**Six-axis industrial robot arm, 6 kg payload, 750 mm reach**

**Who needs it and why**
- Small factories that load machines, pack and assemble. They want an arm that stands on a bench beside the machine, with nothing for the work to catch on.

**Goals**
- Payload 6 kg; reach 750 mm from the first axis to the wrist centre.
- Repeatability ±0.05 mm.
- Speed: at least 180°/s on the three axes nearest the base and 360°/s on the other three.
- At least 300° of turn about the base.

**Loads and safety**
- 150 N at the tool face (the payload at 2.5 g).
- The arm holds its load when power is cut.
- After a control fault at full speed, the three axes nearest the base stop without damage to castings or cables. A cheap part may be renewed.

**Fits and limits**
- Tool face to ISO 9409-1-40-4-M6.
- Bolts to a steel table with M10 screws. The fixed base, sockets included, stands within 400 × 400 mm.
- Mass at most 55 kg.
- Our cabinet holds the drives and takes 230 V single-phase; motors 1,850 W in all.
- None of the robot's own cables may run outside the arm.
- The gripper needs 24 V at 2 A, signals and air (6 bar, 4 mm hose) at a point on the arm.

**Environment**
- Indoors, 5 to 40 °C, dust, oil mist and occasional splashes.

**Service**
- A motor on the three axes nearest the base can be changed without opening a gearbox.
- The arm knows its position after a power cut, and changing a battery doesn't lose it.

**Volume and cost**
- 200 a year.
- Build cost at most €10,000 without the cabinet.

Processes and suppliers are open.

---

**What the load asks of each axis**

I divide the reach first: the shoulder axis 90 mm ahead of the waist axis, an upper arm of 298 mm, then a forearm whose axis lies 132 mm above the elbow and runs 337 mm to the wrist centre. At full stretch that is 90 + 298 + √(132² + 337²) = 750 mm. The tool face lies another 111 mm out.

With the arm level, the payload puts 59 N × 0.771 m = 45 N·m on the shoulder. The links add about 71, so the shoulder holds about 116 N·m at rest. The elbow holds 59 N × 0.473 m = 28, plus about 23 for its links: 51 N·m. The bend axis holds 59 N × 0.111 m = 6.5 N·m and about 1 for the wrist.

Repeatability settles the reducers. One arcminute of backlash in a planetary gearbox at the waist is 0.25 mm at the tool face, 861 mm out. I take strain-wave units with crossed-roller output bearings on all six axes. At 101:1, 180°/s asks for 3,030 rpm, which is close to the motors' rated 3,000.

- Shoulder: a 400 W motor would give 1.27 N·m × 101 × 0.74 = 95 N·m, too little to hold the arm. A 750 W motor gives 178, and 433 at peak, where the reducer sets the limit.
- Waist: it carries no weight in torque, so 400 W does, with 95 N·m rated and 285 at peak.
- Elbow: 400 W and a size 25 reducer, 87 N·m rated and 204 at peak.
- Roll, bend and tool: 100 W each, rated 16, 15 and 7 N·m.

The waist reducer is size 32 for its bearing, which takes 580 N·m of tilt against about 480 when the shoulder pulls at its peak.

**Getting the leads through three joints**

A cable loop outside the arm is cheapest, but the brief rules it out. So the harness runs on the joints' own centre lines, where a turn only twists it. The waist's 170° over at most 460 mm between clips is at least 370° a metre, so the leads' life in twist has to be tested. Twelve motor and encoder leads, the gripper's lines and an earth start in the base. One encoder lead and one power lead stay with the waist motor, and thirteen lines go up in a bundle of 24.5 mm. The size 32 unit takes a tube of 29 mm bore. The size 25 unit's tube has 24 mm and would not pass the bundle, which is a second reason for size 32 at the waist.

The motors of axes 1 to 3 could be solid ones beside the tube, with belts. At the shoulder, an 80 mm motor that clears the 33 mm tube would reach 16.5 + 80 = 96.5 mm from the axis, well outside a barrel of 79 mm radius. I choose hollow-shaft motors in line with the reducers. An adapter and a keyed coupling join each pair. An acetal tube keeps the leads off the spinning shafts.

At the roll axis the motor does sit to one side. A belt over pulleys with 20 and 28 teeth turns a hollow 50:1 unit, and only four wrist leads pass its centre.

**One arm beside the joints, not a yoke**

A two-sided upper arm would carry each joint in two bearings, but it needs a second cheek, a second bearing seat and bores in line. With one side, the reducer's bearing does the work alone. The waist's peak of 285 N·m can reach the shoulder bearing as tilt, and that bearing takes 580. I keep one side and crank the arm inward toward the elbow. The arm is hollow for the harness. Its back is cast shut over the middle against twisting, and a 2 mm aluminium sheet closes the openings at both ends.

The forearm is a fork with a 77 mm gap. The tool motor fills the wrist body, so the bend motor lies across the forearm, 110 mm behind its axis. A 1:1 belt drives an 81:1 unit in one cheek, and a ball bearing in the other cheek carries the far side.

**Stopping a runaway**

At the waist, a lug on the turntable meets a soft steel pin under a polyurethane cap, about 2° past ±170°. The motor's peak gives 285 N·m / 0.152 m = 1.9 kN. On a lever of at most 18 mm, that is about 200 MPa in a 12 mm pin, which holds, since drawn free-cutting steel yields at about 400. A full-speed overrun bends it at about 7 kN, and it is renewed. That hit is 7 kN × 0.152 m = 1,064 N·m about the waist, against the shoulder bearing's 580. The shares that reach this bearing and the elbow's smaller one must be worked out before release, and the pin made softer if they are too high. Shoulder and elbow have stop rings under their reducers' screws, with polyurethane buffers that are also renewed after such a hit.

**Castings for 200 a year**

Iron has 2.7 times the density of aluminium and, at the same walls, would take the arm past 55 kg. The base, turret, upper arm, elbow housing, fork, wrist body, round covers and rear cap are therefore A356. I sand-cast them, because die-casting tools would have to be paid off over 200 arms a year. For sand I give the links walls of about 6 mm and the round covers 4.5 mm, with 1° of draft and 2 mm of stock on seats. The large reducer pilots are milled, with 0.15 mm of play so that pilot and dowel both go in.

Many round pieces are turned from 6061, the stop rings and couplings from 7075, and the tool flange and the bend axis's shaft, stub and output plate from C45. The base's plates and the belt motors' plates are laser-cut steel. The two forearm covers are one ABS moulding used twice, so one tool makes 400 a year. Their screws have a nylon patch, since threadlocker crazes ABS.

To hold the cost, waist and shoulder share one reducer, adapter and coupling, and the three outer axes share one motor.

**Keeping oil out and building it**

A 240 mm lip seal closes the waist, and another closes the roll axis. At shoulder and elbow the joint's gap opens only into a closed pocket with the sealed reducer and the stop. Covers sit on cured silicone.

The waist reducer, its plate and the turret are joined on the bench, lowered into the base and screwed from below. Then come the shoulder reducer, upper arm, elbow, collar, forearm, wrist and tool drive. The harness is threaded before clips and covers close. A motor of axes 1 to 3 comes out through its cover with its coupling, while the reducer stays shut. The battery board sits on its own lid with slack in its leads. A spare plug on it takes a second cell on a short lead, which comes with the arm and feeds the encoders while the first cell is changed. A diode behind each cell keeps one from charging the other. The model has only a place for the plug so far, and not yet the second cell, its lead or the diodes. An 8 mm gauge pin in paired notches sets the zero of axes 1 to 5.

**Check against the brief**

- Payload and reach: met. 750 mm; every axis holds 6 kg within its rated torque, even with the load's centre 100 mm ahead of the tool face, where the bend axis needs 59 × 0.211 + 1 = 13.4 of its 15 N·m.
- Repeatability: to be tested.
- Speed: met. The slowest main axis does 200°/s and the slowest wrist axis 410°/s, at up to 5,535 rpm of the motors' 6,000.
- Turn about the base: met, 340°.
- 150 N at the tool face: the drives meet it. The shoulder needs 150 × 0.771 + 71 = 187 N·m of its 433, the elbow 94 of 204, the roll axis at most about 18 of 44 and the bend axis about 18 of 29. Pulled sideways, the waist needs 150 × 0.861 = 129 of 285. Stiffness and strength of the castings are to be tested.
- Holding without power: every motor has a spring-applied brake; to be tested.
- Runaway: to be tested. The three outer axes have no hard stops, so a fault there can wind up the wrist leads or, at the tool axis, the gripper's lines. They need stops, or limit switches that cut the drives.
- Tool face: met for the hole pattern, the 25 mm recess and the outside. Some tools centre on a 50 mm outside step and wouldn't fit a flange as wide as the reducer's 56 mm body. So the flange is turned to 50 mm h8, which leaves 25 − 20 − 3 = 2 mm outside the M6 threads.
- Table: met. Eight M10 screws; 296 mm wide and 364 mm long with the sockets.
- Mass: I budgeted 42 kg and the bodies add up to about 47. That is under 55, to be confirmed on the scale. Safe lifting is missed: there is no lifting eye, and the arm is lifted in a sling. That can slip, so the turret must get threaded bosses for lifting eyes; their place above the folded arm's centre of mass has to be worked out.
- Supply: met, 400 + 750 + 400 + 3 × 100 = 1,850 W.
- Cables: met for the robot's own. The gripper's socket, for 30 V and 2 A with six signals, and its 4 mm air port are on the elbow's rear cap, so the gripper's last stretch runs outside. The air line is to be tested at 6 bar.
- Environment: to be tested.
- Service: met for a power cut, through which the cell feeds the absolute encoders. Changing the cell with the cabinet switched off stays open until the second cell and the diodes are in. Without the second cell the cabinet would have to stay on, and the arm could move beside someone's hands. Met at a price for the gearboxes, which stay shut. The harness must be drawn out of a hollow motor first, and the waist motor comes out from below, so the arm has to leave its table. A safe change at shoulder and elbow is missed: the motor takes its joint's only brake with it, so these joints need locking pins. With the load's centre 100 mm ahead of the tool face they must hold at least 59 × 0.871 + 71 = 122 N·m and 59 × 0.573 + 23 = 57 N·m; pins and seats have to be worked out.
- Cost: not costed; parts and assembly have to be added up against the €10,000 before release. Sand casting and the shared drives, adapters, couplings and covers serve it.

The model that follows has neither the lifting bosses nor the locking pins yet. Please hold the release for both: they keep your people from harm.

design.py (build123d, millimetres) builds the pieces and their assembly, and ends with product, the parts list, where each made piece names the folder of its shop programs. Its other words: bodies: what moves as one, the first standing still; joins: how the copies of a body hold; joints: a tree, each at 0 in the pose drawn; couples: gears, screws, belts and cables; cables: drawn only; order: each copy with the way it comes from, and how far; show: about six seconds of the product at work; stands: false if it is held, hung or bolted down; mounted: what a wall, door or bench holds; yearly: how many are made in a year; spec: the ratings, loads, sizes and flows of such a product; drives: what moves each axis; tools: tool points with their payload. Part 1 of 4:

FILE: design.py
"""Six-axis industrial robot arm: 6 kg payload, 750 mm reach, cast aluminium links, six servo motors with strain-wave reducers."""

import math
from dataclasses import dataclass, replace
from functools import cache

from build123d import *


# ---------------------------------------------------------------- kinds of sizes

PITCH = {3: 0.5, 4: 0.7, 5: 0.8, 6: 1, 8: 1.25, 10: 1.5}  # ISO 261 coarse threads
CLEARANCE = {3: 3.4, 4: 4.5, 5: 5.5, 6: 6.6, 8: 9, 10: 11}  # ISO 273 medium holes
CAP_HEAD = {3: (5.5, 2.5), 4: (7, 3), 5: (8.5, 4), 6: (10, 5), 8: (13, 6), 10: (16, 8)}  # ISO 4762: across, key
BUTTON_HEAD = {3: (5.7, 2), 4: (7.6, 2.5)}  # ISO 7380: across, key


def polar(r, angle):
    return r * math.cos(math.radians(angle)), r * math.sin(math.radians(angle))


def ring(d, count, start=0):
    return [polar(d / 2, start + 360 * k / count) for k in range(count)]


def both(points):
    """Each point, and its mirror image across the second axis."""
    return [(side * u, v) for u, v in points for side in (1, -1)]


def slope(angle):
    return math.tan(math.radians(angle))


def up(z, x=0):
    return Plane((x, 0, z), (1, 0, 0), (0, 0, 1))


def down(z):
    return Plane((0, 0, z), (1, 0, 0), (0, 0, -1))


def far(y, x=0, z=0):
    """A face that looks toward +y. Its axes are z and x, so that angles run as the joints turn."""
    return Plane((x, y, z), (0, 0, 1), (0, 1, 0))


def near(y, x=0, z=0):
    """A face that looks toward -y, with the axes x and z."""
    return Plane((x, y, z), (1, 0, 0), (0, -1, 0))


def rear(x, z=0):
    """A face that looks toward +x, with the axes y and z."""
    return Plane((x, 0, z), (0, 1, 0), (1, 0, 0))


def front(x, z=0):
    """A face that looks toward -x, with the axes y and -z."""
    return Plane((x, 0, z), (0, 1, 0), (-1, 0, 0))


@dataclass(frozen=True)
class Holes:
    """A pattern of equal holes that go in at a plane. kind: drill, ream, tap, seat (a bore that fits), pocket (flat floor), notch (open to one side) or slot (for a dowel)."""
    plane: Plane
    points: list
    d: float
    depth: float
    kind: str = "drill"
    through: bool = False
    under: float = 3  # pitches of drilled hole under a blind thread; less takes a flat-bottom drill

    def places(self, lift=0):
        return [self.plane.location * Pos(u, v, lift) for u, v in self.points]


@dataclass(frozen=True)
class Motor:
    """An AC servo motor. z = 0 is its flange, and the shaft points to +z."""
    watts: int
    frame: float
    flange: float
    pilot: tuple  # diameter, height
    circle: float
    bolt: int
    bolts: int
    shaft: tuple  # diameter, length
    key: tuple  # width, length, depth in the shaft
    end_tap: int
    lengths: tuple  # stator, brake, encoder
    plug: tuple  # height, width, length, offset to each side
    sleeve: float
    seal: tuple  # outside, width
    grams: tuple  # stator, rotor, brake, encoder

    @property
    def holes(self):
        return ring(self.circle, self.bolts, 45)


@dataclass(frozen=True)
class Reducer:
    """A cup-type strain-wave unit with crossed rollers. z = 0 is the input side of its flange, and the output points to +z."""
    size: int
    ratio: int
    flange: tuple  # diameter, thickness
    body: float
    length: float  # to the output face
    proud: float  # of the output face over the housing
    output: float
    pilot: tuple  # diameter, height
    cup: tuple  # diameter, depth
    race: float
    circle: float
    bolt: int
    bolts: int
    out_circle: float
    out_bolt: int
    out_bolts: int
    out_depth: float
    bore: float
    dowel: tuple  # diameter, radius of its place
    o_ring: tuple  # bore, cord
    grams: tuple  # flexspline, rollers, circular spline, wave generator

    @property
    def holes(self):
        return ring(self.circle, self.bolts, 180 / self.bolts)

    @property
    def out_holes(self):
        return ring(self.out_circle, self.out_bolts)

    @property
    def dowel_at(self):
        return [polar(self.dowel[1], 180 / self.out_bolts)]


@dataclass(frozen=True)
class HollowMotor:
    """A round AC servo motor with a square flange and a hollow shaft. z = 0 is its flange, and the shaft points to +z."""
    watts: int
    frame: float
    body: float
    pilot: float
    circle: float
    bolt: int
    shaft: float  # length
    lengths: tuple  # stator, brake, encoder
    grams: tuple  # stator, rotor, brake, encoder

    @property
    def holes(self):
        return ring(self.circle, 4, 45)


@dataclass(frozen=True)
class HollowReducer:
    """A sealed hat-type strain-wave unit with a hollow input shaft. z = 0 is the back of its fixed flange, and its output ring points to +z."""
    size: int
    flange: tuple  # diameter, thickness
    output: float
    length: float  # to the output face
    pilot: tuple  # diameter on both ends, height over the output face
    cup: float
    shaft: float
    bore: float
    bolt: int
    circle: float
    out_circle: float
    adapter_circle: float
    grams: tuple  # flexspline, rollers, circular spline, wave generator

    @property
    def holes(self):
        return ring(self.circle, 12)

    @property
    def out_holes(self):
        return ring(self.out_circle, 16, 180 / 16)

    @property
    def dowel_at(self):
        return [polar(self.circle / 2, 7.5)]

    @property
    def out_dowel_at(self):
        return [(self.out_circle / 2, 0)]


@dataclass(frozen=True)
class HollowDrive:
    """A hollow reducer with its motor, the adapter between them, and the tube that leads the harness through all three."""
    reducer: HollowReducer
    motor: HollowMotor
    adapter: tuple  # diameters of its nose and of its flange
    tube: tuple  # bore, outside, nose, flange
    hub: float  # of the driven link, from the output face to the screw heads
    screw: int  # length of the adapter's screws

    @property
    def adapter_t(self):
        return SHAFT_OUT + SHAFT_GAP + self.motor.shaft

    @property
    def back(self):
        return -self.adapter_t - sum(self.motor.lengths)

    @property
    def seat_deep(self):
        """The hub's recess, which centres on the output's pilot and shuts the tube's flange in."""
        return self.reducer.pilot[1] + HOLLOW_TUBE_FLANGE_T


@dataclass(frozen=True)
class Stop:
    """A hard stop: a ring under all of a reducer's screws. Its anchor bears a buffer to each side, and a lug of the arm meets their far ends."""
    reducer: HollowReducer
    radii: tuple
    thick: float
    anchor: float  # half its angle
    high: float  # of anchor and buffers
    span: tuple  # the joint's range

    @property
    def buffer_radii(self):
        return self.radii[0] + 1.5, self.radii[1] - 0.5

    @property
    def buffer_end(self):
        return 180 - (self.span[1] - self.span[0]) / 2 - OVERTRAVEL - STOP_LUG

    @property
    def pins(self):
        return Holes(up(self.thick), [polar(sum(self.buffer_radii) / 2, side * BUFFER_PIN_AT) for side in (1, -1)], DOWEL_D, self.thick, "ream", True)

    @property
    def holes(self):
        """The counterbore in the anchor, those in the ring, and the screw holes."""
        points, bolt, floor = self.reducer.holes, self.reducer.bolt, self.thick - self.reducer.bolt
        return (Holes(up(self.thick + self.high), points[:1], CAP_HEAD[bolt][0] + 0.5, self.high + bolt, "pocket"), Holes(up(self.thick), points[1:], CAP_HEAD[bolt][0] + 0.5, bolt, "pocket"),
                Holes(up(floor), points, CLEARANCE[bolt], floor, through=True))


CENTRE = [(0, 0)]

# ---------------------------------------------------------------- axes and pose

SHOULDER_OUT, SHOULDER_HIGH = 90, 360
ARM_LONG, ELBOW_OFFSET, FOREARM_LONG, FLANGE_OUT = 298, 132, 337, 111
ARM_LEAN, FOREARM_DIP, WRIST_DIP = 26.5, 5, 40
ELBOW_BENT = -ARM_LEAN - FOREARM_DIP
WAIST_RANGE, SHOULDER_RANGE, ELBOW_RANGE = (-170, 170), (-120, 90), (-60, 145)  # from upright, and from square
ROLL_RANGE, BEND_RANGE, TOOL_RANGE = (-180, 180), (-135, 135), (-360, 360)  # from straight

ARM = Pos(-SHOULDER_OUT, 0, SHOULDER_HIGH) * Rot(0, ARM_LEAN, 0)
ELBOW = ARM * Pos(0, 0, ARM_LONG) * Rot(0, ELBOW_BENT, 0)
FOREARM = ELBOW * Pos(-FOREARM_LONG, 0, ELBOW_OFFSET)
WRIST = FOREARM * Rot(0, -WRIST_DIP, 0)

DRAFT = 1  # on each cast wall that lies along the pull
STOCK, WALL, CAST_ROUND = 2, 6, 4  # machining stock, cast wall, inside radius
CLIP_BOSS = 9  # across a clip's boss on a cast wall: slim enough to freeze with that wall
FIT, LEAD = 0.03, 0.5  # taken off each spigot; lead-in chamfer
PILOT_PLAY = 0.15  # added to each reducer's pilot that is too large to bore and is milled, so that pilot and dowel both go in
BOND = 0.03  # play in a bearing seat that is filled with retaining compound
SHEET = 2
DOWEL_D, DOWEL_DEEP = 4, 5
DOWEL_TRAVEL = {3: 1, 4: 2, 6: 2}  # A dowel that only clocks a piece lies in a radial slot, H7 wide and, by its size, so much longer, and leaves the centring to the pilot or the first dowel
OVERTRAVEL, STOP_LUG, BUFFER_PIN_AT = 2, 12, 22  # degrees: from the end of a range to its buffer, half an arm's lug, and the place of a buffer's pin
BUFFER_GRIP, STOP_CAP_GRIP = 0.1, 0.2  # of a buffer and of the waist stop's cap on their pins, to each side
GAUGE = 8  # Axes 1 to 5 are at zero when a gauge pin of this size lies in the notches on both sides of the joint


def zero_notch(plane, r, angle, long=GAUGE):
    return Holes(plane, [polar(r, angle)], GAUGE, long, "notch")


# ---------------------------------------------------------------- bought drives

M100 = Motor(100, 40, 5, (30, 2.5), 46, 4, 2, (8, 25), (2, 10, 1.2), 3, (52, 26, 18), (6, 11, 16, 7), 12, (19, 3), (340, 70, 140, 50))
R14 = Reducer(14, 50, (73, 7), 56, 30, -2, 31, (53, 1.8), (36, 21), 44, 65, 4, 8, 23, 4, 6, 8, 11, (3, 12.5), (55, 1.5), (130, 20, 330, 40))
REDUCER_SEAMS = (18, 23)  # where its circular spline and the two halves of its outer race meet
WASHER_T = 3
PILOT_ROOM = 0.2  # under each pilot and over each cable tube's flange, so that the screwed faces seat

# Axes 1 to 3 are hollow, so that the harness passes on their centre lines. The reducers have the faces of the SHG-2UH class, which is sealed and greased for life.
# Size 32 bears a tilt of 580 N m, against the 480 that the shoulder's peak puts on the waist. With the flexspline fixed, 100:1 teeth give 101:1.
HAT_RATIO, SHAFT_OUT, SHAFT_GAP, INPUT_PILOT_H = 101, 12, 1, 2
HOLLOW_FLANGE_T, HOLLOW_PILOT_H, HOLLOW_KEY, HOLLOW_TUBE_FLANGE_T = 8, 3, (4, 8, 2.5), 2.5
HOLLOW_PLUG, HOLLOW_PLUG_MOUTH = (10, 14, 20, 8.5), -32  # height, width, length, offset to each side; the plugs stand on the stator and open to the rear
H32 = HollowReducer(32, (142, 28), 113, 49, (85, 4.5), 80, 45, 36, 5, 132, 100, 100, (1450, 100, 1350, 600))
H25 = HollowReducer(25, (110, 24), 88, 41.5, (60, 4), 62, 38, 29, 4, 102, 77, 74, (680, 50, 600, 310))
WAIST_AXIS = HollowDrive(H32, HollowMotor(400, 90, 88, 80, 100, 6, 15, (42, 26, 20), (1050, 420, 480, 130)), (114, 114), (29, 33, 38, 48), 12, 30)
SHOULDER_AXIS = replace(WAIST_AXIS, motor=replace(WAIST_AXIS.motor, watts=750, lengths=(57, 28, 20), grams=(1550, 580, 540, 130)), hub=21.5)
ELBOW_AXIS = HollowDrive(H25, HollowMotor(400, 80, 74, 60, 90, 5, 13, (43, 24, 18), (880, 320, 360, 100)), (83, 100), (24, 27.5, 32, 44), 13, 25)

# flat hat-type size 17 unit of axis 5, with the faces of the SHD-2SH class: z = 0 is the back of its fixed flange, and 80:1 teeth give 81:1
BEND_RATIO = 81
BEND_FLANGE, BEND_FLANGE_T, BEND_RING, BEND_LONG, BEND_CUP = 80, 13.5, 59, 18.5, 42
BEND_PILOT, BEND_WAVE, BEND_WAVE_BORE = (61, 1.5), (11, 17), 15  # the recess in its back; where the wave generator starts and ends
BEND_HOLES, BEND_OUT_HOLES, BEND_WAVE_HOLES = ring(74, 12, 15), ring(52, 12, 15), ring(21, 4, 45)
BEND_O_RING, BEND_OUT_O_RING = (65, 1), (45, 1)  # bore, cord

# hollow size 17 unit of axis 4: z = 0 is the back of its fixed ring
ROLL_RATIO = 50
ROLL_RING, ROLL_RING_T, ROLL_PILOT, ROLL_RING_CIRCLE = 60, 18, 45, 54
ROLL_FLANGE, ROLL_LONG, ROLL_OUT_PILOT, ROLL_OUT_CIRCLE, ROLL_PILOT_H = 80, 34, 50, 74, 3
ROLL_SHAFT, ROLL_BORE, ROLL_SHAFT_OUT, ROLL_SHAFT_CIRCLE = 32, 19, 12, 25.5
ROLL_RING_HOLES, ROLL_OUT_HOLES, ROLL_SHAFT_HOLES = ring(ROLL_RING_CIRCLE, 8, 22.5), ring(ROLL_OUT_CIRCLE, 8, 22.5), ring(ROLL_SHAFT_CIRCLE, 4, 45)
ROLL_DOWEL_AT, ROLL_RING_DOWEL_AT = [(0, 31)], [(0, -ROLL_RING_CIRCLE / 2)]

# HTD 5M pulleys and belts, 9 wide
BELT_PITCH, BELT_WIDE, BELT_BACK, PITCH_LINE = 5, 9, 1.7, 0.57
SMALL_TEETH, LARGE_TEETH = 20, 28  # the large one has no flanges and passes through the roll collar, so that it is fitted on the bench
GROOVE_WIDE, GROOVE_DEEP = 3.3, 2.2  # for a tooth 3.05 wide and 2.06 high; tumbling rounds the tips
SMALL_D, LARGE_D = (round(teeth * BELT_PITCH / math.pi - 2 * PITCH_LINE, 1) for teeth in (SMALL_TEETH, LARGE_TEETH))
PULLEY_FLANGE_T, PULLEY_FACE, SMALL_FLANGE, LARGE_HUB, LARGE_HUB_LONG = 1.5, 10, 34, 38, 18
PULLEY_LONG = PULLEY_FLANGE_T + PULLEY_FACE
PULLEY_START = M100.shaft[1] + 0.5 - PULLEY_LONG
KEYWAY_TO = 5  # DIN 6885, 2 x 2 key on a shaft of 8
BEND_CENTRES, ROLL_CENTRES = 110, 44.55  # belts of 320 and 210
SMALL_BEARING, STUB_BEARING = (8, 16, 5, 10.6), (25, 37, 7, 28.8)  # 688 and 6805: bore, outside, width, inner ring

# ---------------------------------------------------------------- leads and their clips
# Every motor has a screened lead of its own, with three phases, earth and two brake cores: 1 mm2 for axis 2, 0.75 for axes 1 and 3, 0.5 for the wrist.
# All are loose, finely stranded ETFE cores under a braid and a sleeve, made for twisting.

LEADS = {"power 1": 6.5, "power 2": 7, "power 3": 6.5, **{f"power {k}": 5.5 for k in (4, 5, 6)}, **{f"encoder {k}": 4.5 for k in range(1, 7)}, "signals": 4.5, "air": 4, "earth": 3}
LARGE_CLIP, SMALL_CLIP, CLIP_WALL, CLIP_WIDE = 24.5, 21, 2, 12  # rubber-lined P-clips, shut on their bundles


def clip_axis(bore):
    return bore / 2 + CLIP_WALL


def clip_ear(bore):
    """From the bundle's middle to the screw."""
    return bore / 2 + 8


# ---------------------------------------------------------------- base

DRUM_R, DRUM_HIGH = 140, 212
FOOT_HALF, FOOT_T, FOOT_CORNER = 148, 14, 50
FOOT_HOLES = Holes(down(0), both([(133, 103), (103, 133), (133, -103), (103, -133)]), CLEARANCE[10], 16, through=True)
FOOT_PINS = Holes(down(0), [(118, 118), (-118, -118)], 8, 9, "ream")  # for two dowels of the table
BOX_HALF, BOX_REAR, BOX_LOW, BOX_HIGH = 76.5, 197, 13, 207.5
BOX_BLEND, FOOT_BLEND, FOOT_ROUND = 12, 5, 2
# The waist's stop is a soft steel pin under a polyurethane cap. It holds the drive's peak; an overrun at full speed (73 J) bends it 10 mm at 7 kN, and it is renewed.
STOP_AT, STOP_HIGH, STOP_CAP, STOP_CAP_END, STOP_PIN = 152, 222, 20, 2, (12, 45)
STOP_SINK = Holes(up(BOX_HIGH), [(STOP_AT, 0)], STOP_CAP + 0.5, 5.5, "pocket")  # lengthens the pin's lever
STOP_PIN_FOOT = STOP_HIGH - STOP_CAP_END - STOP_PIN[1]
STOP_SEAT = Holes(STOP_SINK.plane.offset(-STOP_SINK.depth), STOP_SINK.points, STOP_PIN[0], BOX_HIGH - STOP_SINK.depth - STOP_PIN_FOOT, "ream")
FLOOR_T, RIM_R, RIM_DEEP = 13, 129, 21
PEDESTAL_R, WAIST_SEAT, SEAT_T, PILOT_DEEP, SEAT_OPENING = 80, 166, 14, 10, 118
PEDESTAL_HIGH = WAIST_SEAT + PILOT_DEEP
WAIST_CLOCK = 45  # where the waist motor's plugs point
WAIST_DRIVE = up(WAIST_SEAT).location * Rot(0, 0, WAIST_CLOCK)
BUNDLE_LOW, BUNDLE_WINDOW, LEAD_WINDOW, LEAD_WINDOW_AT = 28, (34, 39), 36, 84  # the two ways through the pedestal's wall
BASE_CLIP = rear(PEDESTAL_R + 4, 68)  # the harness's fixed end, reached through the connector plate's opening
BASE_CLIP_TAP = Holes(BASE_CLIP, [(-clip_ear(LARGE_CLIP), 0)], 4, 8, "tap")
WAIST_SEAL = (240, 270, 15)  # DIN 3760: bore, outside, width
BOTTOM_D, BOTTOM_SUNK = 186, 5
BOTTOM_RECESS = Holes(down(0), CENTRE, BOTTOM_D + 1, BOTTOM_SUNK, "pocket")
BOTTOM_TAPS = Holes(down(BOTTOM_SUNK), ring(172, 6, 30), 4, FLOOR_T - BOTTOM_SUNK + 2, "tap", True)
WAIST_SEAL_SEAT = Holes(up(DRUM_HIGH), CENTRE, WAIST_SEAL[1], WAIST_SEAL[2] + 1, "seat")
WAIST_PILOT = Holes(up(PEDESTAL_HIGH), CENTRE, H32.flange[0] + PILOT_PLAY, PILOT_DEEP, "seat")
WAIST_TAPS = Holes(down(0), ring(H32.circle, 12, 15), H32.bolt, 14, "tap", True)  # in the reducer's flange, between its holes
WAIST_HOLES = Holes(Plane(WAIST_DRIVE), WAIST_TAPS.points, CLEARANCE[H32.bolt], SEAT_T + STOCK, through=True)
WAIST_SPOTS = Holes(Plane(WAIST_DRIVE * down(-SEAT_T - 5).location), WAIST_TAPS.points, 12, 5, "pocket")
WAIST_PIN = Holes(Plane(WAIST_DRIVE), H32.dowel_at, DOWEL_D, DOWEL_DEEP + 1, "ream")
WAIST_ZERO = (DRUM_R + 2, 90)
BASE_NOTCH = zero_notch(up(DRUM_HIGH), *WAIST_ZERO)

# the connector plate and, above it, the battery lid, in a recess of the box's rear face
PANEL = rear(193.5, 111)
PANEL_SIZE, PANEL_T, PANEL_CORNER, PANEL_OPENING, BOX_REAR_WALL = (131, 165), 3, 10, (104, 138), 11
PANEL_SEAM, PANEL_BAR = 10, 12
PANEL_TAPS = Holes(PANEL, both([(59, -75), (59, PANEL_SEAM - 8), (59, PANEL_SEAM + 8), (59, 75)]), 4, 10, "tap", True)
# MIL-DTL-5015 box receptacles, shell sizes 28 and 22: place on the plate, flange, pitch of its holes, rear barrel, coupling thread
POWER_SOCKET, SIGNAL_SOCKET = ((28, -24), 50.8, 39.7, 41.3, 44.5), ((-19, -21), 41.3, 31.8, 31.8, 34.9)
SOCKET_FLANGE_T, SOCKET_OUT, SOCKET_IN = 3, 18, 14
SOCKET_TAPS = Holes(up(PANEL_T), [(u + at[0], v + at[1]) for at, _, pitch, *_ in (POWER_SOCKET, SIGNAL_SOCKET) for u, v in both([(pitch / 2, pitch / 2), (pitch / 2, -pitch / 2)])], 3, PANEL_T, "tap", True)
PORT_THREAD, PORT_HOLE, PORT_IN, PORT_OUT, PORT_NUT = (12, 1), 12.2, 12, 10, (18, 6)  # the gripper's M12 socket and air bulkhead, on the plate and again on the elbow
BASE_PORTS = [(-15, -56), (-39, -56)]
EARTH_STUD, LUG_T = (12, -61), 1
EARTH_BOSS, EARTH_AT = PANEL.offset(-17), (42, -60)  # the base's own earth point, behind the plate
BASE_EARTH = (Holes(EARTH_BOSS, [EARTH_AT], 16, STOCK, "pocket"), Holes(EARTH_BOSS.offset(-STOCK), [EARTH_AT], 4, 9, "tap"))
BOARD_SIZE, BOARD_T, BOARD_AT, BOARD_HOLES, STANDOFF_LONG = (100, 48), 1.6, 42.5, both([(45, 19), (45, -19)]), 10
CELL_AT, CELL_PEGS, CELL_PEG = (0, 13), [(-23.2, 6), (23.2, -6)], 2.6  # the holder of the AA lithium cell
BOARD_PLUGS = {"J1": (28, -14), "J2": (-32, -17), "J3": (-13, -17), "J4": (6, -17), "J5": (-32, -9), "J6": (-13, -9), "J7": (6, -9), "J8": (42, 0)}  # from the controller, to encoders 1 to 6, and for a second cell while the first is changed
STANDOFF_HOLES = Holes(up(PANEL_T), [(u, v + BOARD_AT) for u, v in BOARD_HOLES], 4.2, PANEL_T, "ream", True)
BOARD = PANEL.location * Pos(0, BOARD_AT, PANEL_T - STANDOFF_LONG) * Rot(0, 180, 0)

# ---------------------------------------------------------------- turret

TABLE_LOW, TABLE_HIGH, TABLE_ROUND = 213, 229.5, 2
LUG_TO, LUG_HALF = 165, 10
POST_R, POST_SLOPE, POST_TOP_R, POST_CHAMFER, POST_FOOT = 88, 24, 77.5, 16, (10, 240)
HOOD_REAR, HOOD_HALF, HOOD_HIGH, HOOD_CHAMFER, HOOD_CORNER, HOOD_BLEND = 125, 37, 309, 16, 24, 6
HOOD_ROOM_TAPER = 15  # degrees: the hood's room narrows toward its foot, so that the turntable lies on the waist plate all round and no way leads past the waist seal
BARREL_R, BARREL_NEAR, BARREL_FAR = 79, -106, 92
BARREL_BORE, SHOULDER_SEAT = 145, 35
SHOULDER = far(0, -SHOULDER_OUT, SHOULDER_HIGH)
SHOULDER_STOP = Stop(H32, (58, 72), 8, 15, 20, SHOULDER_RANGE)
SHOULDER_ANCHOR, SHOULDER_STOP_TURN = 180 + sum(SHOULDER_RANGE) / 2, 90  # from the top toward the rear, and from the motor's plugs
SHOULDER_DRIVE = SHOULDER.offset(SHOULDER_SEAT).location * Rot(0, 0, SHOULDER_ANCHOR - SHOULDER_STOP_TURN)
TABLE_SCREWS = ring(224, 12)[1:]
TABLE_SPIGOT, TABLE_DOWEL = 168, polar(112, 165)
PLATE_SPIGOT = TABLE_SPIGOT - FIT - PILOT_PLAY  # the turret's pilot, too, is too large to bore and is milled
TABLE_TAPS = Holes(down(TABLE_LOW), TABLE_SCREWS, 8, TABLE_HIGH - TABLE_LOW, "tap", True)
TABLE_PILOT = Holes(down(TABLE_LOW), CENTRE, TABLE_SPIGOT, 4, "seat")
TABLE_PIN = Holes(down(TABLE_LOW), [(TABLE_DOWEL[0], -TABLE_DOWEL[1])], 6, 6.5, "slot")
TABLE_NOTCH = zero_notch(down(TABLE_LOW), WAIST_ZERO[0], -WAIST_ZERO[1])
# The reducer and its stop lie in a closed pocket, so that the joint's gap leads to no motor or lead
SHOULDER_POCKET = Holes(SHOULDER.offset(BARREL_FAR), CENTRE, BARREL_BORE, BARREL_FAR - SHOULDER_SEAT - PILOT_DEEP, "pocket")
SHOULDER_PILOT = Holes(SHOULDER.offset(SHOULDER_SEAT + PILOT_DEEP), CENTRE, H32.flange[0] + PILOT_PLAY, PILOT_DEEP, "seat")
SHOULDER_TAPS = Holes(Plane(SHOULDER_DRIVE), H32.holes, H32.bolt, SEAT_T, "tap", True)
SHOULDER_PIN = Holes(Plane(SHOULDER_DRIVE), H32.dowel_at, DOWEL_D, DOWEL_DEEP + 1, "ream")
SHOULDER_ZERO = (BARREL_R + 1, 160)
TURRET_NOTCH = zero_notch(SHOULDER.offset(BARREL_FAR), *SHOULDER_ZERO)
# the bundle's way beside the shoulder motor, and the ring clamp that holds it: radius and angle of each, and the y of the clamp's seat
SHOULDER_WAY, RING_CLAMP_SCREW, RING_CLAMP_SEAT = (58.3, 150), (60, 172), -80
RING_CLAMP_TAP = Holes(near(RING_CLAMP_SEAT, -SHOULDER_OUT, SHOULDER_HIGH), [polar(*RING_CLAMP_SCREW)[::-1]], 4, 8, "tap")

# the waist plate, between the reducer and the turntable
PLATE_T, PLATE_HUB, SEAL_LEAD = 10, (78, 60), (1.5, 5)  # the hub's radii at its foot and top; the cone that opens the seal's lip
WAIST_FACE = WAIST_SEAT + H32.length
PLATE_TOP = TABLE_LOW - WAIST_FACE
PLATE_LOW = PLATE_TOP - PLATE_T
WAIST_PLATE = [(WAIST_AXIS.tube[2] / 2, WAIST_AXIS.seat_deep, LEAD), (H32.pilot[0] / 2, WAIST_AXIS.seat_deep), (H32.pilot[0] / 2, 0, LEAD), (H32.output / 2 + 1, 0), (H32.output / 2 + 1, PLATE_LOW, 1),
               (WAIST_SEAL[0] / 2 - SEAL_LEAD[0], PLATE_LOW), (WAIST_SEAL[0] / 2, PLATE_LOW + SEAL_LEAD[1]), (WAIST_SEAL[0] / 2, PLATE_TOP, LEAD), (PLATE_SPIGOT / 2, PLATE_TOP),
               (PLATE_SPIGOT / 2, PLATE_TOP + 3, LEAD), (PLATE_HUB[0], PLATE_TOP + 3), (PLATE_HUB[1], WAIST_AXIS.hub), (WAIST_AXIS.tube[2] / 2, WAIST_AXIS.hub)]
PLATE_HOLES = (Holes(up(WAIST_AXIS.hub), H32.out_holes, CLEARANCE[H32.bolt], WAIST_AXIS.hub, through=True),
               Holes(up(PLATE_TOP), TABLE_SCREWS, CLEARANCE[8], PLATE_T, through=True),
               Holes(up(PLATE_TOP), [TABLE_DOWEL], 6, 6, "ream"))
PLATE_PIN = Holes(down(0), H32.out_dowel_at, DOWEL_D, DOWEL_DEEP + 1, "slot")


@dataclass(frozen=True)
class Cap:
    """A round motor cover. z = 0 is its rim."""
    r: float
    high: float
    chamfer: tuple  # radial, axial
    bolt_r: float
    seat: float  # height of the screw heads' seats
    scallop: tuple  # diameter, radius of its place

    @property
    def holes(self):
        return Holes(down(0), ring(2 * self.bolt_r, 4), CLEARANCE[5], self.seat, through=True)


CAP_WALL = 4.5
SHOULDER_CAP, ELBOW_CAP = Cap(77, 37, (13, 20), 71.5, 6, (28, 78)), Cap(63.5, 55, (15, 20), 57, 35, (24, 61))
SHOULDER_CAP_TAPS = Holes(near(BARREL_NEAR, -SHOULDER_OUT, SHOULDER_HIGH), SHOULDER_CAP.holes.points, 5, 12, "tap")

# ---------------------------------------------------------------- upper arm: origin on axis 2, z toward axis 3

ROOT_R, TOP_R, ARM_HOLLOW_R, ARM_PARTING = 79, 62, 905, 105
ARM_NEAR = [(93.5, -90), (93.5, 80), (88, 112), (66.5, 236), (66.5, 370)]  # the cranked face toward the joints: y, z
ARM_FAR, ARM_TAPER, EDGE_ROUND = 148, 5.7, 3
ARM_BACK = Plane((0, ARM_FAR, 0), (0, -math.sin(math.radians(ARM_TAPER)), math.cos(math.radians(ARM_TAPER))), (0, math.cos(math.radians(ARM_TAPER)), math.sin(math.radians(ARM_TAPER))))
ARM_WEB = [(105.5, -90), (105.5, 76), (94, 112), (76, 215), (76, 370)]  # the inside of that wall
ARM_LIP, ARM_LIP_T, ARM_COVER_INSET, ARM_SCREW_INSET = 15, 11, 2.5, 9
ARM_RIB = (16, 14)  # wide and deep: at each end a rib ties the lip to the web, and feeds it from the hub as it freezes
ARM_BOX = (120, 210)  # between these the back is cast shut, against twisting
ELBOW_STOP = Stop(H25, (45.5, 57), 7, 16, 12, ELBOW_RANGE)
ROOT_FACE, TOP_FACE = SHOULDER_SEAT + H32.length, 63  # the reducers' output faces
LUG_GAP, ELBOW_ZERO = 2, (TOP_R + 2.5, 90)  # round each stop lug


@dataclass(frozen=True)
class Hub:
    """An end of the upper arm: a solid boss that is screwed to a reducer's output, with the lug for the joint's stop."""
    drive: HollowDrive
    stop: Stop
    z: float
    face: float  # y of the output's face
    wall: float  # y of the arm's face round the boss
    lug: float  # its angle

    @property
    def lug_end(self):
        return self.face - self.drive.reducer.length + self.drive.reducer.flange[1] + self.stop.thick + LUG_GAP

    @property
    def outside(self):
        """What is milled from the joint's side: the lug's inside, the face, the pilot, the tube's bore, the screw holes and the dowel's slot."""
        reducer, plane, deep = self.drive.reducer, near(self.face, 0, self.z), self.drive.seat_deep
        return (Holes(near(self.lug_end, 0, self.z), CENTRE, reducer.output + 3, self.face - STOCK - self.lug_end, "pocket"), Holes(plane.offset(STOCK), CENTRE, reducer.output + 3, STOCK, "pocket"),
                Holes(plane, CENTRE, reducer.pilot[0], deep, "seat"), Holes(plane.offset(-deep), CENTRE, self.drive.tube[2], self.drive.hub + STOCK - deep, "seat", True),
                Holes(plane, reducer.out_holes, CLEARANCE[reducer.bolt], self.drive.hub + STOCK, through=True),
                Holes(plane, [(v, u) for u, v in reducer.out_dowel_at], DOWEL_D, DOWEL_DEEP + 1, "slot"))

    @property
    def spot_face(self):
        return Holes(far(self.face + self.drive.hub + STOCK, 0, self.z), CENTRE, self.drive.reducer.output, STOCK, "pocket")


ARM_HUBS = (Hub(SHOULDER_AXIS, SHOULDER_STOP, 0, ROOT_FACE, ARM_NEAR[0][0], 0), Hub(ELBOW_AXIS, ELBOW_STOP, ARM_LONG, TOP_FACE, ARM_NEAR[-1][0], 180))
ARM_NOTCHES = (zero_notch(near(ARM_NEAR[0][0]), SHOULDER_ZERO[0], 90 - SHOULDER_ZERO[1]), zero_notch(near(ARM_NEAR[-1][0], 0, ARM_LONG), ELBOW_ZERO[0], 90 - ELBOW_ZERO[1]))
ARM_CLIPS = [(80, 110), (232, 88)]  # z, and the y of the clip's seat
ARM_CLIP_TAPS = tuple(Holes(far(y, 0, z), [(0, clip_ear(SMALL_CLIP))], 4, 8, "tap") for z, y in ARM_CLIPS)
ARM_EARTH_BOSS = far(112, -30, 104)
ARM_EARTH = (Holes(ARM_EARTH_BOSS, CENTRE, 14, STOCK, "pocket"), Holes(ARM_EARTH_BOSS.offset(-STOCK), CENTRE, 4, 9, "tap"))

# ---------------------------------------------------------------- elbow housing: origin on axis 3, the forearm toward -x

HEAD_HALF, HEAD_TOP, HEAD_CHAMFER, HEAD_FRONT, HEAD_REAR = 62, 197.5, 19, -113, 89
HEAD_KNEE, HEAD_CHIN, HEAD_LOW, HEAD_LOW_HALF, NOSE_SLOPE = 95, 68, 17, 40, 53
BLOCK_HALF, BLOCK_CHAMFER, BLOCK_FRONT, BLOCK_KNEE, BLOCK_TOP = 56, 11, -83, 28, 90
KNUCKLE_R, KNUCKLE_NEAR, KNUCKLE_FAR, KNUCKLE_BLEND = 65, -73, 65, 5
KNUCKLE_BORE, ELBOW_OPENING, ELBOW_SEAT_T, ELBOW_PILOT_DEEP, HEAD_FRONT_WALL = 117, 88, 12, 8, 13
ELBOW_SEAT = TOP_FACE - H25.length
ELBOW_ANCHOR, ELBOW_STOP_TURN = -sum(ELBOW_RANGE) / 2, 60  # from the top toward the rear, and from the motor's plugs
ELBOW_DRIVE = far(ELBOW_SEAT).location * Rot(0, 0, ELBOW_ANCHOR - ELBOW_STOP_TURN)
ELBOW_POCKET = Holes(far(KNUCKLE_FAR), CENTRE, 115, KNUCKLE_FAR - ELBOW_SEAT - ELBOW_PILOT_DEEP, "pocket")  # closed, as at the shoulder
ELBOW_PILOT = Holes(far(ELBOW_SEAT + ELBOW_PILOT_DEEP), CENTRE, H25.flange[0] + PILOT_PLAY, ELBOW_PILOT_DEEP, "seat")
ELBOW_TAPS = Holes(Plane(ELBOW_DRIVE), H25.holes, H25.bolt, ELBOW_SEAT_T, "tap", True)
ELBOW_PIN = Holes(Plane(ELBOW_DRIVE), H25.dowel_at, DOWEL_D, DOWEL_DEEP + 1, "ream")
ELBOW_NOTCH = zero_notch(far(KNUCKLE_FAR), *ELBOW_ZERO)
ELBOW_CAP_TAPS = Holes(near(KNUCKLE_NEAR), ELBOW_CAP.holes.points, 5, 12, "tap")
TAIL_T, TAIL_CHAMFER, TAIL_SEAT, DOME_R, DOME_TOP_R, DOME_HIGH = 10, 6, 4, 54, 44, 26
TAIL_TAPS = Holes(rear(HEAD_REAR), both([(46, 183), (52, 90), (35, 28)]), 4, 10, "tap")
TAIL_HOLES = Holes(up(TAIL_SEAT), TAIL_TAPS.points, CLEARANCE[4], TAIL_SEAT, through=True)
TAIL_SINKS = Holes(up(TAIL_T), TAIL_TAPS.points, 7.5, TAIL_T - TAIL_SEAT, "pocket")
ELBOW_PORTS = [(0, 159), (26, 141)]  # the gripper's socket and air bulkhead, in the rear cap's dome
PORT_HOLES = Holes(up(DOME_HIGH), ELBOW_PORTS, PORT_HOLE, CAP_WALL, through=True)
ELBOW_WAY, HEAD_CLIP_AT = (48, 45), (60, -31, 105)  # the bundle's radius and angle beside the elbow motor; the seat of its clip, behind the bundle's middle
HEAD_CLIP_TAP = Holes(rear(HEAD_CLIP_AT[0], HEAD_CLIP_AT[2]), [(HEAD_CLIP_AT[1] - clip_ear(SMALL_CLIP), 0)], 4, 8, "tap")

COLLAR_R, COLLAR_LONG = 60, 18
COLLAR_SPIGOT, COLLAR_FLOOR, COLLAR_FLOOR_T, ROLL_SEAL = 96, -98, 7, (80, 95, 8)
ROLL_DRIVE = front(COLLAR_FLOOR, ELBOW_OFFSET).location
COLLAR_SHOULDER = COLLAR_FLOOR - HEAD_FRONT
COLLAR_TOP = COLLAR_SHOULDER + COLLAR_LONG
ROLL_SEAL_AT = COLLAR_TOP - ROLL_SEAL[2] - 1
COLLAR = [(ROLL_PILOT / 2, -COLLAR_FLOOR_T), ((COLLAR_SPIGOT - FIT) / 2, -COLLAR_FLOOR_T, 1), ((COLLAR_SPIGOT - FIT) / 2, COLLAR_SHOULDER), (COLLAR_R, COLLAR_SHOULDER, LEAD),
          (COLLAR_R, COLLAR_TOP, LEAD), (ROLL_SEAL[1] / 2, COLLAR_TOP, LEAD), (ROLL_SEAL[1] / 2, ROLL_SEAL_AT), (42, ROLL_SEAL_AT), (42, 12), (31, 12), (31, 0), (ROLL_PILOT / 2, 0, LEAD)]
COLLAR_SEAT = Holes(front(HEAD_FRONT, ELBOW_OFFSET), CENTRE, COLLAR_SPIGOT, HEAD_FRONT_WALL + 2, "seat", True)
COLLAR_TAPS = Holes(front(HEAD_FRONT, ELBOW_OFFSET), ring(107, 6), 4, 8.5, "tap")
COLLAR_HOLES = (Holes(up(COLLAR_TOP), COLLAR_TAPS.points, CLEARANCE[4], COLLAR_LONG, through=True), Holes(up(COLLAR_TOP), COLLAR_TAPS.points, 7.5, 5, "pocket"),
                Holes(up(0), ROLL_RING_HOLES, CLEARANCE[3], COLLAR_FLOOR_T, through=True), Holes(up(0), ROLL_RING_DOWEL_AT, 3, 3.5, "slot"))
ROLL_ZERO = COLLAR_R + 1.5
COLLAR_NOTCH = zero_notch(up(COLLAR_TOP), ROLL_ZERO, 90)

# the tensioning plate of both belt motors: x toward its slots
MOTOR_PLATE_T, MOTOR_PLATE_HALF, MOTOR_PLATE_EAR, SLOTS_ACROSS, SLOTS_ALONG, SLOT_TRAVEL = 5, 24, 39, 32, (8, 24), 4
MOTOR_PLATE_TAPS = Holes(up(MOTOR_PLATE_T), M100.holes, 4, MOTOR_PLATE_T, "tap", True)
PILLAR_LONG = 45
PILLAR_TAPS = Holes(down(-COLLAR_FLOOR_T), both([(SLOTS_ACROSS, SLOTS_ALONG[1] - ROLL_CENTRES)]), 4, 10, "tap")
ROLL_MOTOR = ROLL_DRIVE * Pos(0, ROLL_CENTRES, -COLLAR_FLOOR_T - PILLAR_LONG - MOTOR_PLATE_T) * Rot(0, 0, -90)
TUBE_D, TUBE_BORE, TUBE_LONG, TUBE_FLANGE_T = 17, 15, 85, 3  # the cable guide through axis 4, of metal so that the leads can't bend it on to the pulley
TUBE_LAND, TUBE_SQUEEZE = 32, 0.4  # a land on its flange presses into the root grommet, which holds the flange on the reducer

# ---------------------------------------------------------------- forearm: origin at the wrist centre, the elbow toward +x

FORK_HALF, FORK_HIGH, FORK_R, FORK_NECK, GAP_HALF = 72, 47.5, 55, 30, 38.5
FORK_ROOT = FOREARM_LONG + COLLAR_FLOOR - ROLL_LONG
CROTCH, CROTCH_CHAMFER, CROTCH_BLEND, TAPER_FROM, TAPER_ANGLE = 82, 25, 5, 145, 30
CONE_FROM, ROOT_DISC_R, ROOT_DISC_T = 125, 59, 3
FORK_WALL, FORK_ROOT_WALL, CHEEK_FLOOR, BEND_SEAT, CARRIER_SEAT, CHEEK_BOSS, BEND_MOTOR_FACE = 6.5, 14, 46, 47.5, 49, 51, 52.5
COVER_SCREWS, COVER_ROOT_SCREWS, COVER_ROOT_SEAT = [(-45, 0), (92, 39.5), (92, -39.5)], [(194, 39.5), (194, -39.5)], 41
CARRIER_D, CARRIER_FLANGE, CARRIER_T = 58, 76, 5
BEND_DRIVE = far(-BEND_SEAT - BEND_FLANGE_T).location
BEND_MOTOR = near(-BEND_MOTOR_FACE, BEND_CENTRES).location


def cheek(side, y, points, *hole):
    """Holes at points (x, z) that go into the near (-1) or far (1) cheek, y from the middle."""
    return Holes(near(-y), points, *hole) if side < 0 else Holes(far(y), [(z, x) for x, z in points], *hole)


def cheek_holes(side):
    """What both cheeks have: the spot faces and threads for the cover."""
    return (cheek(side, COVER_ROOT_SEAT + 6, COVER_ROOT_SCREWS, COVER_BOSS + 1, 6, "pocket"), cheek(side, FORK_HALF, COVER_SCREWS, 3, 7, "tap"),
            cheek(side, COVER_ROOT_SEAT, COVER_ROOT_SCREWS, 3, 7, "tap"))


CHEEK_RECESSES = (cheek(-1, FORK_HALF, CENTRE, BEND_FLANGE + 2, FORK_HALF - CHEEK_BOSS, "pocket"), cheek(1, FORK_HALF, CENTRE, CARRIER_FLANGE + 4, FORK_HALF - CARRIER_SEAT, "pocket"))
BEND_FLANGE_SEAT = cheek(-1, CHEEK_BOSS, CENTRE, BEND_FLANGE, CHEEK_BOSS - BEND_SEAT, "seat")
BEND_BORE = Holes(near(-BEND_SEAT), CENTRE, 65, BEND_SEAT - GAP_HALF, "pocket", True)
CARRIER_BORE = Holes(near(GAP_HALF), CENTRE, CARRIER_D, CHEEK_BOSS - GAP_HALF, "bore", True)
BEND_TAPS = cheek(-1, BEND_SEAT, BEND_HOLES, 3, BEND_SEAT - GAP_HALF, "tap", True)
CARRIER_TAPS = cheek(1, CARRIER_SEAT, ring(67, 4, 45), 4, CARRIER_SEAT - GAP_HALF, "tap", True)
BEND_ZERO = FORK_R + 2.5
CHEEK_NOTCH, ROOT_NOTCH = zero_notch(far(FORK_HALF), BEND_ZERO, 180, FORK_HALF - GAP_HALF), zero_notch(rear(FORK_ROOT), ROLL_ZERO, -90)
LEDGE_FROM, LEDGE_TO, LEDGE_HALF, LEDGE_T = 111, 141, 26, 13  # the belt motor's two ledges
LEDGE_TAPS = cheek(-1, BEND_MOTOR_FACE, [(BEND_CENTRES + x, side * SLOTS_ACROSS) for x in SLOTS_ALONG for side in (1, -1)], 4, LEDGE_T, "tap", True)
LEAD_APART, CHEEK_CLAMP, CLAMP_EAR = 6.5, (66, 56), 13  # x and y of the clamp for the leads of axis 6
CHEEK_CLAMP_TAP = cheek(1, CHEEK_CLAMP[1], [(CHEEK_CLAMP[0], LEAD_APART / 2 + CLAMP_EAR)], 4, 8, "tap")
ROOT_HOLES = (Holes(rear(FORK_ROOT), CENTRE, ROLL_OUT_PILOT, ROLL_PILOT_H + TUBE_FLANGE_T, "seat"), Holes(rear(FORK_ROOT), ROLL_OUT_HOLES, 3, 10, "tap"),
              Holes(rear(FORK_ROOT), [(u, -v) for u, v in ROLL_DOWEL_AT], 3, 3.5, "slot"))
ROOT_WAY, ROOT_LEADS = 28, dict(zip(("power 6", "power 5", "encoder 5", "encoder 6"), ring(8.4, 4, 45)))  # the way for the four wrist leads, and their y and z about axis 4
ROOT_GROMMET = Holes(rear(FORK_ROOT - ROOT_HOLES[0].depth), CENTRE, 34, 8, "pocket")

# the side covers: y, radius round axis 5, half height
COVER_ROWS = [(74, 54.5, 46.5), (78, 44, 36)]
COVER_RAISED, COVER_ROUND = [(78, 40, 27), (87, 30, 18)], 4
COVER_SLOPE_FROM, COVER_END, COVER_SKIRT, COVER_GAP, COVER_SINK = 136, 201, 40, 0.3, 6.2
COVER_WALL, COVER_RIM, COVER_BOSS, COVER_SEAT, COVER_ROOT_GRIP, COVER_INSIDE_ROUND = 3, 3.2, 9, 74.5, 6.5, 1.5

# turned pieces of axis 5, each as radius, z and chamfer
CAP_RIM, CAP_HUB, CAP_LIP = 3.5, 4.5, 1
CAP_BEARING_AT = CAP_LIP - CAP_HUB
CAP_SEAL_AT = CAP_BEARING_AT + SMALL_BEARING[2]
CAP_END = CAP_SEAL_AT + M100.seal[1]
INPUT_CAP = [(6.75, -CAP_HUB), (14, -CAP_HUB), (16, -CAP_RIM), (BEND_FLANGE / 2, -CAP_RIM, LEAD), (BEND_FLANGE / 2, 0, LEAD), ((BEND_PILOT[0] - FIT) / 2, 0),
             ((BEND_PILOT[0] - FIT) / 2, BEND_PILOT[1] - PILOT_ROOM, 0.3), (16, BEND_PILOT[1] - PILOT_ROOM), (13, CAP_END), (M100.seal[0] / 2, CAP_END, LEAD), (M100.seal[0] / 2, CAP_SEAL_AT),
             ((SMALL_BEARING[1] + BOND) / 2, CAP_SEAL_AT, 0.3), ((SMALL_BEARING[1] + BOND) / 2, CAP_BEARING_AT), (6.75, CAP_BEARING_AT)]
INPUT_CAP_HOLES = Holes(down(-CAP_RIM), BEND_HOLES, CLEARANCE[3], CAP_RIM, through=True)
SPACER_D, SPACER_T, END_FLOAT = 10.4, 2, 0.3
INPUT_PULLEY, INPUT_FLANGE, INPUT_FLANGE_T = CAP_BEARING_AT - SPACER_T, 27, 3
INPUT_JOURNAL = BEND_LONG + END_FLOAT  # the bearing in the cap locates the shaft, and the one in the output plate floats
INPUT_R, INPUT_END, INPUT_LAND_TO = (SMALL_BEARING[0] - 0.01) / 2, INPUT_JOURNAL + SMALL_BEARING[2], BEND_WAVE[0] - INPUT_FLANGE_T
INPUT_SHAFT = [(0, INPUT_PULLEY - PULLEY_LONG + 0.5), (INPUT_R, INPUT_PULLEY - PULLEY_LONG + 0.5, 0.3), (INPUT_R, CAP_SEAL_AT), (SPACER_D / 2, CAP_SEAL_AT), (M100.sleeve / 2, CAP_SEAL_AT + 1),
               (M100.sleeve / 2, INPUT_LAND_TO), (INPUT_FLANGE / 2, INPUT_LAND_TO, 0.3), (INPUT_FLANGE / 2, BEND_WAVE[0], 0.3), ((BEND_WAVE_BORE - FIT) / 2, BEND_WAVE[0]),
               ((BEND_WAVE_BORE - FIT) / 2, BEND_WAVE[1], LEAD), (SPACER_D / 2, BEND_WAVE[1]), (SPACER_D / 2, INPUT_JOURNAL), ((SMALL_BEARING[0] - BOND) / 2, INPUT_JOURNAL),
               ((SMALL_BEARING[0] - BOND) / 2, INPUT_END, 0.3), (0, INPUT_END)]
INPUT_KEY = INPUT_PULLEY - PULLEY_LONG / 2 + 0.25
INPUT_TAP = Holes(down(INPUT_SHAFT[0][1]), CENTRE, 3, 8, "tap")
INPUT_HOLES = Holes(up(BEND_WAVE[0]), BEND_WAVE_HOLES, CLEARANCE[3], INPUT_FLANGE_T, through=True)
# the output plate shuts the reducer, holds the input shaft's second bearing, and carries the wrist body
OUTPUT_D, OUTPUT_T, OUTPUT_SPIGOT, OUTPUT_FACE = 62, 5, 38, 27
WRIST_SCREWS, WRIST_DOWEL_AT = ring(27, 6), [polar(15.5, 30)]
OUTPUT_PLATE = [(0, INPUT_END + 0.7), (SMALL_BEARING[1] / 2, INPUT_END + 0.7), (SMALL_BEARING[1] / 2, BEND_LONG, 0.3), (BEND_RING / 2, BEND_LONG), (BEND_RING / 2, BEND_LONG - 2, 0.3),
                (OUTPUT_D / 2, BEND_LONG - 2), (OUTPUT_D / 2, BEND_LONG + OUTPUT_T, LEAD), ((OUTPUT_SPIGOT - FIT) / 2, BEND_LONG + OUTPUT_T), ((OUTPUT_SPIGOT - FIT) / 2, OUTPUT_FACE, LEAD), (0, OUTPUT_FACE)]
OUTPUT_HOLES = (Holes(up(BEND_LONG + OUTPUT_T), BEND_OUT_HOLES, 6, 3, "pocket"), Holes(up(BEND_LONG + OUTPUT_T - 3), BEND_OUT_HOLES, CLEARANCE[3], OUTPUT_T - 3, through=True),
                Holes(up(OUTPUT_FACE), WRIST_SCREWS, 5, OUTPUT_FACE - BEND_LONG, "tap", True), Holes(up(OUTPUT_FACE), WRIST_DOWEL_AT, 3, DOWEL_DEEP, "ream"))
STUB_SPIGOT, STUB_FLANGE, STUB_BORE, STUB_BEARING_AT, STUB_END, CLIP = 38, 54, 19, 47, 58, (23.9, 1.2, 1.5)  # DIN 471: groove, clip, and the groove's width
STUB_CIRCLE = ring(46, 4, 45)

CARRIER = [(17, 45), ((CARRIER_D - FIT) / 2, 45, LEAD), ((CARRIER_D - FIT) / 2, CARRIER_SEAT), (CARRIER_FLANGE / 2, CARRIER_SEAT, LEAD), (CARRIER_FLANGE / 2, CARRIER_SEAT + CARRIER_T, LEAD),
           (STUB_BEARING[1] / 2, CARRIER_SEAT + CARRIER_T, LEAD), (STUB_BEARING[1] / 2, STUB_BEARING_AT - 0.5), (17, STUB_BEARING_AT - 0.5)]  # the outer ring floats; the bearing's own seals shut the cheek
CARRIER_HOLES = Holes(up(CARRIER_SEAT + CARRIER_T), CARRIER_TAPS.points, CLEARANCE[4], CARRIER_T, through=True)

# ---------------------------------------------------------------- wrist: origin at its centre, the tool toward -x

WRIST_HALF, WRIST_R, WRIST_NOSE, NOSE_HALF, LUMP_TO, LUMP_HALF = 37, 55.5, -56, 42, 61, 45
WRIST_WALL, WRIST_MOUTH, WRIST_BOSS, WRIST_GRIP = 7, 31, 21.5, 7
BEND_FACE = OUTPUT_FACE - BEND_SEAT - BEND_FLANGE_T
FACE_PLATE, FACE_PLATE_T, FACE_PLATE_CORNER = (75, 83), 11, 4
TOOL_DRIVE = front(WRIST_NOSE - FACE_PLATE_T).location
WRIST_NEAR_HOLES = (Holes(near(-WRIST_HALF), CENTRE, OUTPUT_SPIGOT, WRIST_HALF + BEND_FACE, "seat"), Holes(near(BEND_FACE), [(v, u) for u, v in WRIST_DOWEL_AT], 3, 3.5, "slot"))
WRIST_FAR_HOLES = (Holes(far(WRIST_HALF), CENTRE, STUB_SPIGOT, WRIST_WALL, "seat", True), Holes(far(-WRIST_BOSS), WRIST_SCREWS, 9.5, -WRIST_BOSS - BEND_FACE - WRIST_GRIP, "pocket"),
                   Holes(far(BEND_FACE + WRIST_GRIP), WRIST_SCREWS, CLEARANCE[5], WRIST_GRIP, through=True), Holes(far(WRIST_HALF), STUB_CIRCLE, 3, WRIST_WALL, "tap", True))
WRIST_NOTCH = zero_notch(far(WRIST_HALF), BEND_ZERO, 180)
NOSE_TAPS = Holes(front(WRIST_NOSE), both([(31, 35), (31, -35)]), 4, 11, "tap")
NOSE_PINS = Holes(front(WRIST_NOSE), [(0, 36.5), (0, -36.5)], 4, DOWEL_DEEP + 1, "ream")
STUB = [(STUB_BORE / 2, WRIST_HALF - 3), ((STUB_SPIGOT - FIT) / 2, WRIST_HALF - 3, LEAD), ((STUB_SPIGOT - FIT) / 2, WRIST_HALF), (STUB_FLANGE / 2, WRIST_HALF, LEAD), (STUB_FLANGE / 2, WRIST_HALF + 4, LEAD),
        (14.2, WRIST_HALF + 4), (14.2, STUB_BEARING_AT), (STUB_BEARING[0] / 2, STUB_BEARING_AT), (STUB_BEARING[0] / 2, STUB_END, LEAD), (STUB_BORE / 2, STUB_END, LEAD)]
STUB_GROMMET_LONG, STUB_GROMMET_MOUTH = 24, 6  # it lines the stub, and grips the leads of axis 6 so that their plugs feel no twist
STUB_HOLES = Holes(up(WRIST_HALF + 4), STUB_CIRCLE, CLEARANCE[3], 4, through=True)
SINK_DEEP = 4.5
FACE_PLATE_FRONT = (Holes(up(0), CENTRE, R14.pilot[0], R14.pilot[1] + PILOT_ROOM, "seat"), Holes(up(-R14.pilot[1] - PILOT_ROOM), CENTRE, M100.seal[0], M100.seal[1], "seat"),
                    Holes(up(0), CENTRE, M100.sleeve + 3, FACE_PLATE_T, through=True), Holes(up(0), NOSE_TAPS.points, CLEARANCE[4], FACE_PLATE_T, through=True),
                    Holes(up(0), NOSE_TAPS.points, 7.5, SINK_DEEP, "pocket"), Holes(up(0), R14.holes, CLEARANCE[4], FACE_PLATE_T, through=True),
                    Holes(up(-R14.pilot[1] - PILOT_ROOM), M100.holes, 4, FACE_PLATE_T - R14.pilot[1] - PILOT_ROOM, "tap", True))
FACE_PLATE_BACK = (Holes(down(-FACE_PLATE_T), CENTRE, M100.pilot[0], M100.pilot[1] + PILOT_ROOM, "seat"), Holes(down(-FACE_PLATE_T), R14.holes, 7.5, SINK_DEEP, "pocket"),
                   Holes(down(-FACE_PLATE_T), NOSE_PINS.points[:1], DOWEL_D, DOWEL_DEEP + 1, "ream"), Holes(down(-FACE_PLATE_T), NOSE_PINS.points[1:], DOWEL_D, DOWEL_DEEP + 1, "slot"))

# Its holes are blind, so that no screw of a tool meets the reducer's housing. Axis 6 is at zero when its pin hole lies square to the wrist plate's edge
FLANGE_R, FLANGE_T, FLANGE_RECESS, RECESS_DEEP, FLANGE_WEB = 25, 11.5, 25, 6.2, 3.8  # the outside is h8, for tools that centre on it
FLANGE_TOP = FLANGE_OUT + WRIST_NOSE - FACE_PLATE_T - R14.length
TOOL_FLANGE = [(3, -2), ((R14.bore - FIT) / 2, -2, LEAD), ((R14.bore - FIT) / 2, 0), (15.3, 0), (15.3, FLANGE_TOP - FLANGE_T), (FLANGE_R, FLANGE_TOP - FLANGE_T, LEAD), (FLANGE_R, FLANGE_TOP, LEAD),
               (FLANGE_RECESS / 2, FLANGE_TOP, LEAD), (FLANGE_RECESS / 2, FLANGE_TOP - RECESS_DEEP), (3, FLANGE_TOP - RECESS_DEEP)]
TOOL_FLANGE_HOLES = (Holes(up(FLANGE_TOP), ring(40, 4, 45), 6, 8, "tap", under=1.5), Holes(up(FLANGE_TOP), [(0, 20)], 6, 7, "ream"),
                     Holes(up(FLANGE_TOP), R14.out_holes, 7.5, FLANGE_TOP - FLANGE_WEB, "pocket"), Holes(up(FLANGE_WEB), R14.out_holes, CLEARANCE[4], FLANGE_WEB, through=True))
TOOL_FLANGE_PIN = Holes(down(0), [(u, -v) for u, v in R14.dowel_at], 3, 3.5, "slot")


# ---------------------------------------------------------------- features that many pieces share

LOW = (Align.CENTER, Align.CENTER, Align.MIN)


def broken(points):
    """An outline in which each corner with a third number is chamfered by that much."""
    out = []
    for k, (u, v, *size) in enumerate(points):
        if not size:
            out.append((u, v))
            continue
        for other in (points[k - 1], points[(k + 1) % len(points)]):
            along = (Vector(other[0], other[1]) - Vector(u, v)).normalized() * size[0]
            out.append((u + along.X, v + along.Y))
    return out


def outline(points, plane=Plane.XY):
    """A closed sketch in which each corner with a third number is rounded to that radius."""
    with BuildSketch(plane) as sketch:
        Polygon(*[p[:2] for p in points], align=None)
        for u, v, *radius in points:
            if radius:
                fillet(sketch.vertices().sort_by_distance((u, v, 0))[0], radius[0])
    return sketch.sketch


def mirrored(half):
    """The whole of an outline that is symmetric about its second axis."""
    return [*half, *[(-u, *rest) for u, *rest in reversed(half) if u]]


def spun(points, plane=Plane.XY):
    """The solid that an outline of radius and height sweeps round the plane's normal."""
    with BuildPart() as solid:
        revolve(outline(points, Plane(plane.origin, plane.x_dir, -plane.y_dir)), Axis(plane.origin, plane.z_dir))
    return solid.part


def drafted(sketch, ahead, behind=None):
    """A sketch in the parting plane, drawn out to both sides with draft."""
    with BuildPart() as solid:
        extrude(sketch, ahead, taper=DRAFT)
        extrude(sketch, -(behind or ahead), taper=DRAFT)
    return solid.part


def rod(d, start, end, plane=Plane.XY, at=CENTRE, mode=Mode.ADD):
    """Cylinders along the plane's normal."""
    with Locations(*[plane.location * Pos(u, v, min(start, end)) for u, v in at]):
        Cylinder(d / 2, abs(end - start), align=LOW, mode=mode)


def block(x, y, z, mode=Mode.ADD):
    """A box between two values on each axis."""
    with Locations((sum(x) / 2, sum(y) / 2, sum(z) / 2)):
        Box(*(abs(b - a) for a, b in (x, y, z)), mode=mode)


def dowel_slot(holes):
    """The mouth of a dowel's slot, which points at the plane's origin."""
    (u, v), = holes.points
    with BuildSketch(holes.plane) as slot:
        with Locations((u, v)):
            SlotCenterToCenter(DOWEL_TRAVEL[holes.d], holes.d, rotation=math.degrees(math.atan2(v, u)))
    return slot.sketch


def machine(*patterns):
    """Cuts patterns of holes. Seats get a lead-in, and a blind thread is drilled deeper."""
    for holes in patterns:
        if holes.kind == "slot":
            extrude(dowel_slot(holes), -holes.depth, mode=Mode.SUBTRACT)
            continue
        r, floor = holes.d / 2, -holes.depth
        wall = [(r + LEAD, 0), (r, -LEAD), (r, floor)] if holes.kind == "seat" else [(r, 0), (r, floor)]
        if holes.kind == "tap" and not holes.through:
            core = r - PITCH[holes.d] / 2
            wall += [(core, floor), (core, floor - holes.under * PITCH[holes.d])]
        cutter = spun([(0, 0), *wall, (0, wall[-1][1])])
        with Locations(*holes.places()):
            add(cutter, mode=Mode.SUBTRACT)


def turned(profile, *patterns):
    """A turned piece with its patterns of holes."""
    with BuildPart() as piece:
        add(spun(broken(profile)))
        machine(*patterns)
    return piece.part


def bush(bore, outside, long, lead=0):
    edge = (lead,) if lead else ()
    return [(bore / 2, 0, *edge), (outside / 2, 0, *edge), (outside / 2, long, *edge), (bore / 2, long, *edge)]


def sector(radii, first, last):
    """A piece of a ring, between two angles."""
    with BuildSketch() as sketch:
        Circle(radii[1])
        Circle(radii[0], mode=Mode.SUBTRACT)
        Polygon((0, 0), polar(3 * radii[1], first), polar(3 * radii[1], last), align=None, mode=Mode.INTERSECT)
    return sketch.sketch


def blend(r, z, size, plane=Plane.XY, below=3):
    """The fillet at the foot of a cylinder of radius r that rises from height z."""
    return spun([(0, z - below), (r + size + 0.5, z - below), (r + size + 0.5, z - 0.01), (r - 0.05, z, size), (r - 0.05, z + size + 0.5), (0, z + size + 0.5)], plane)
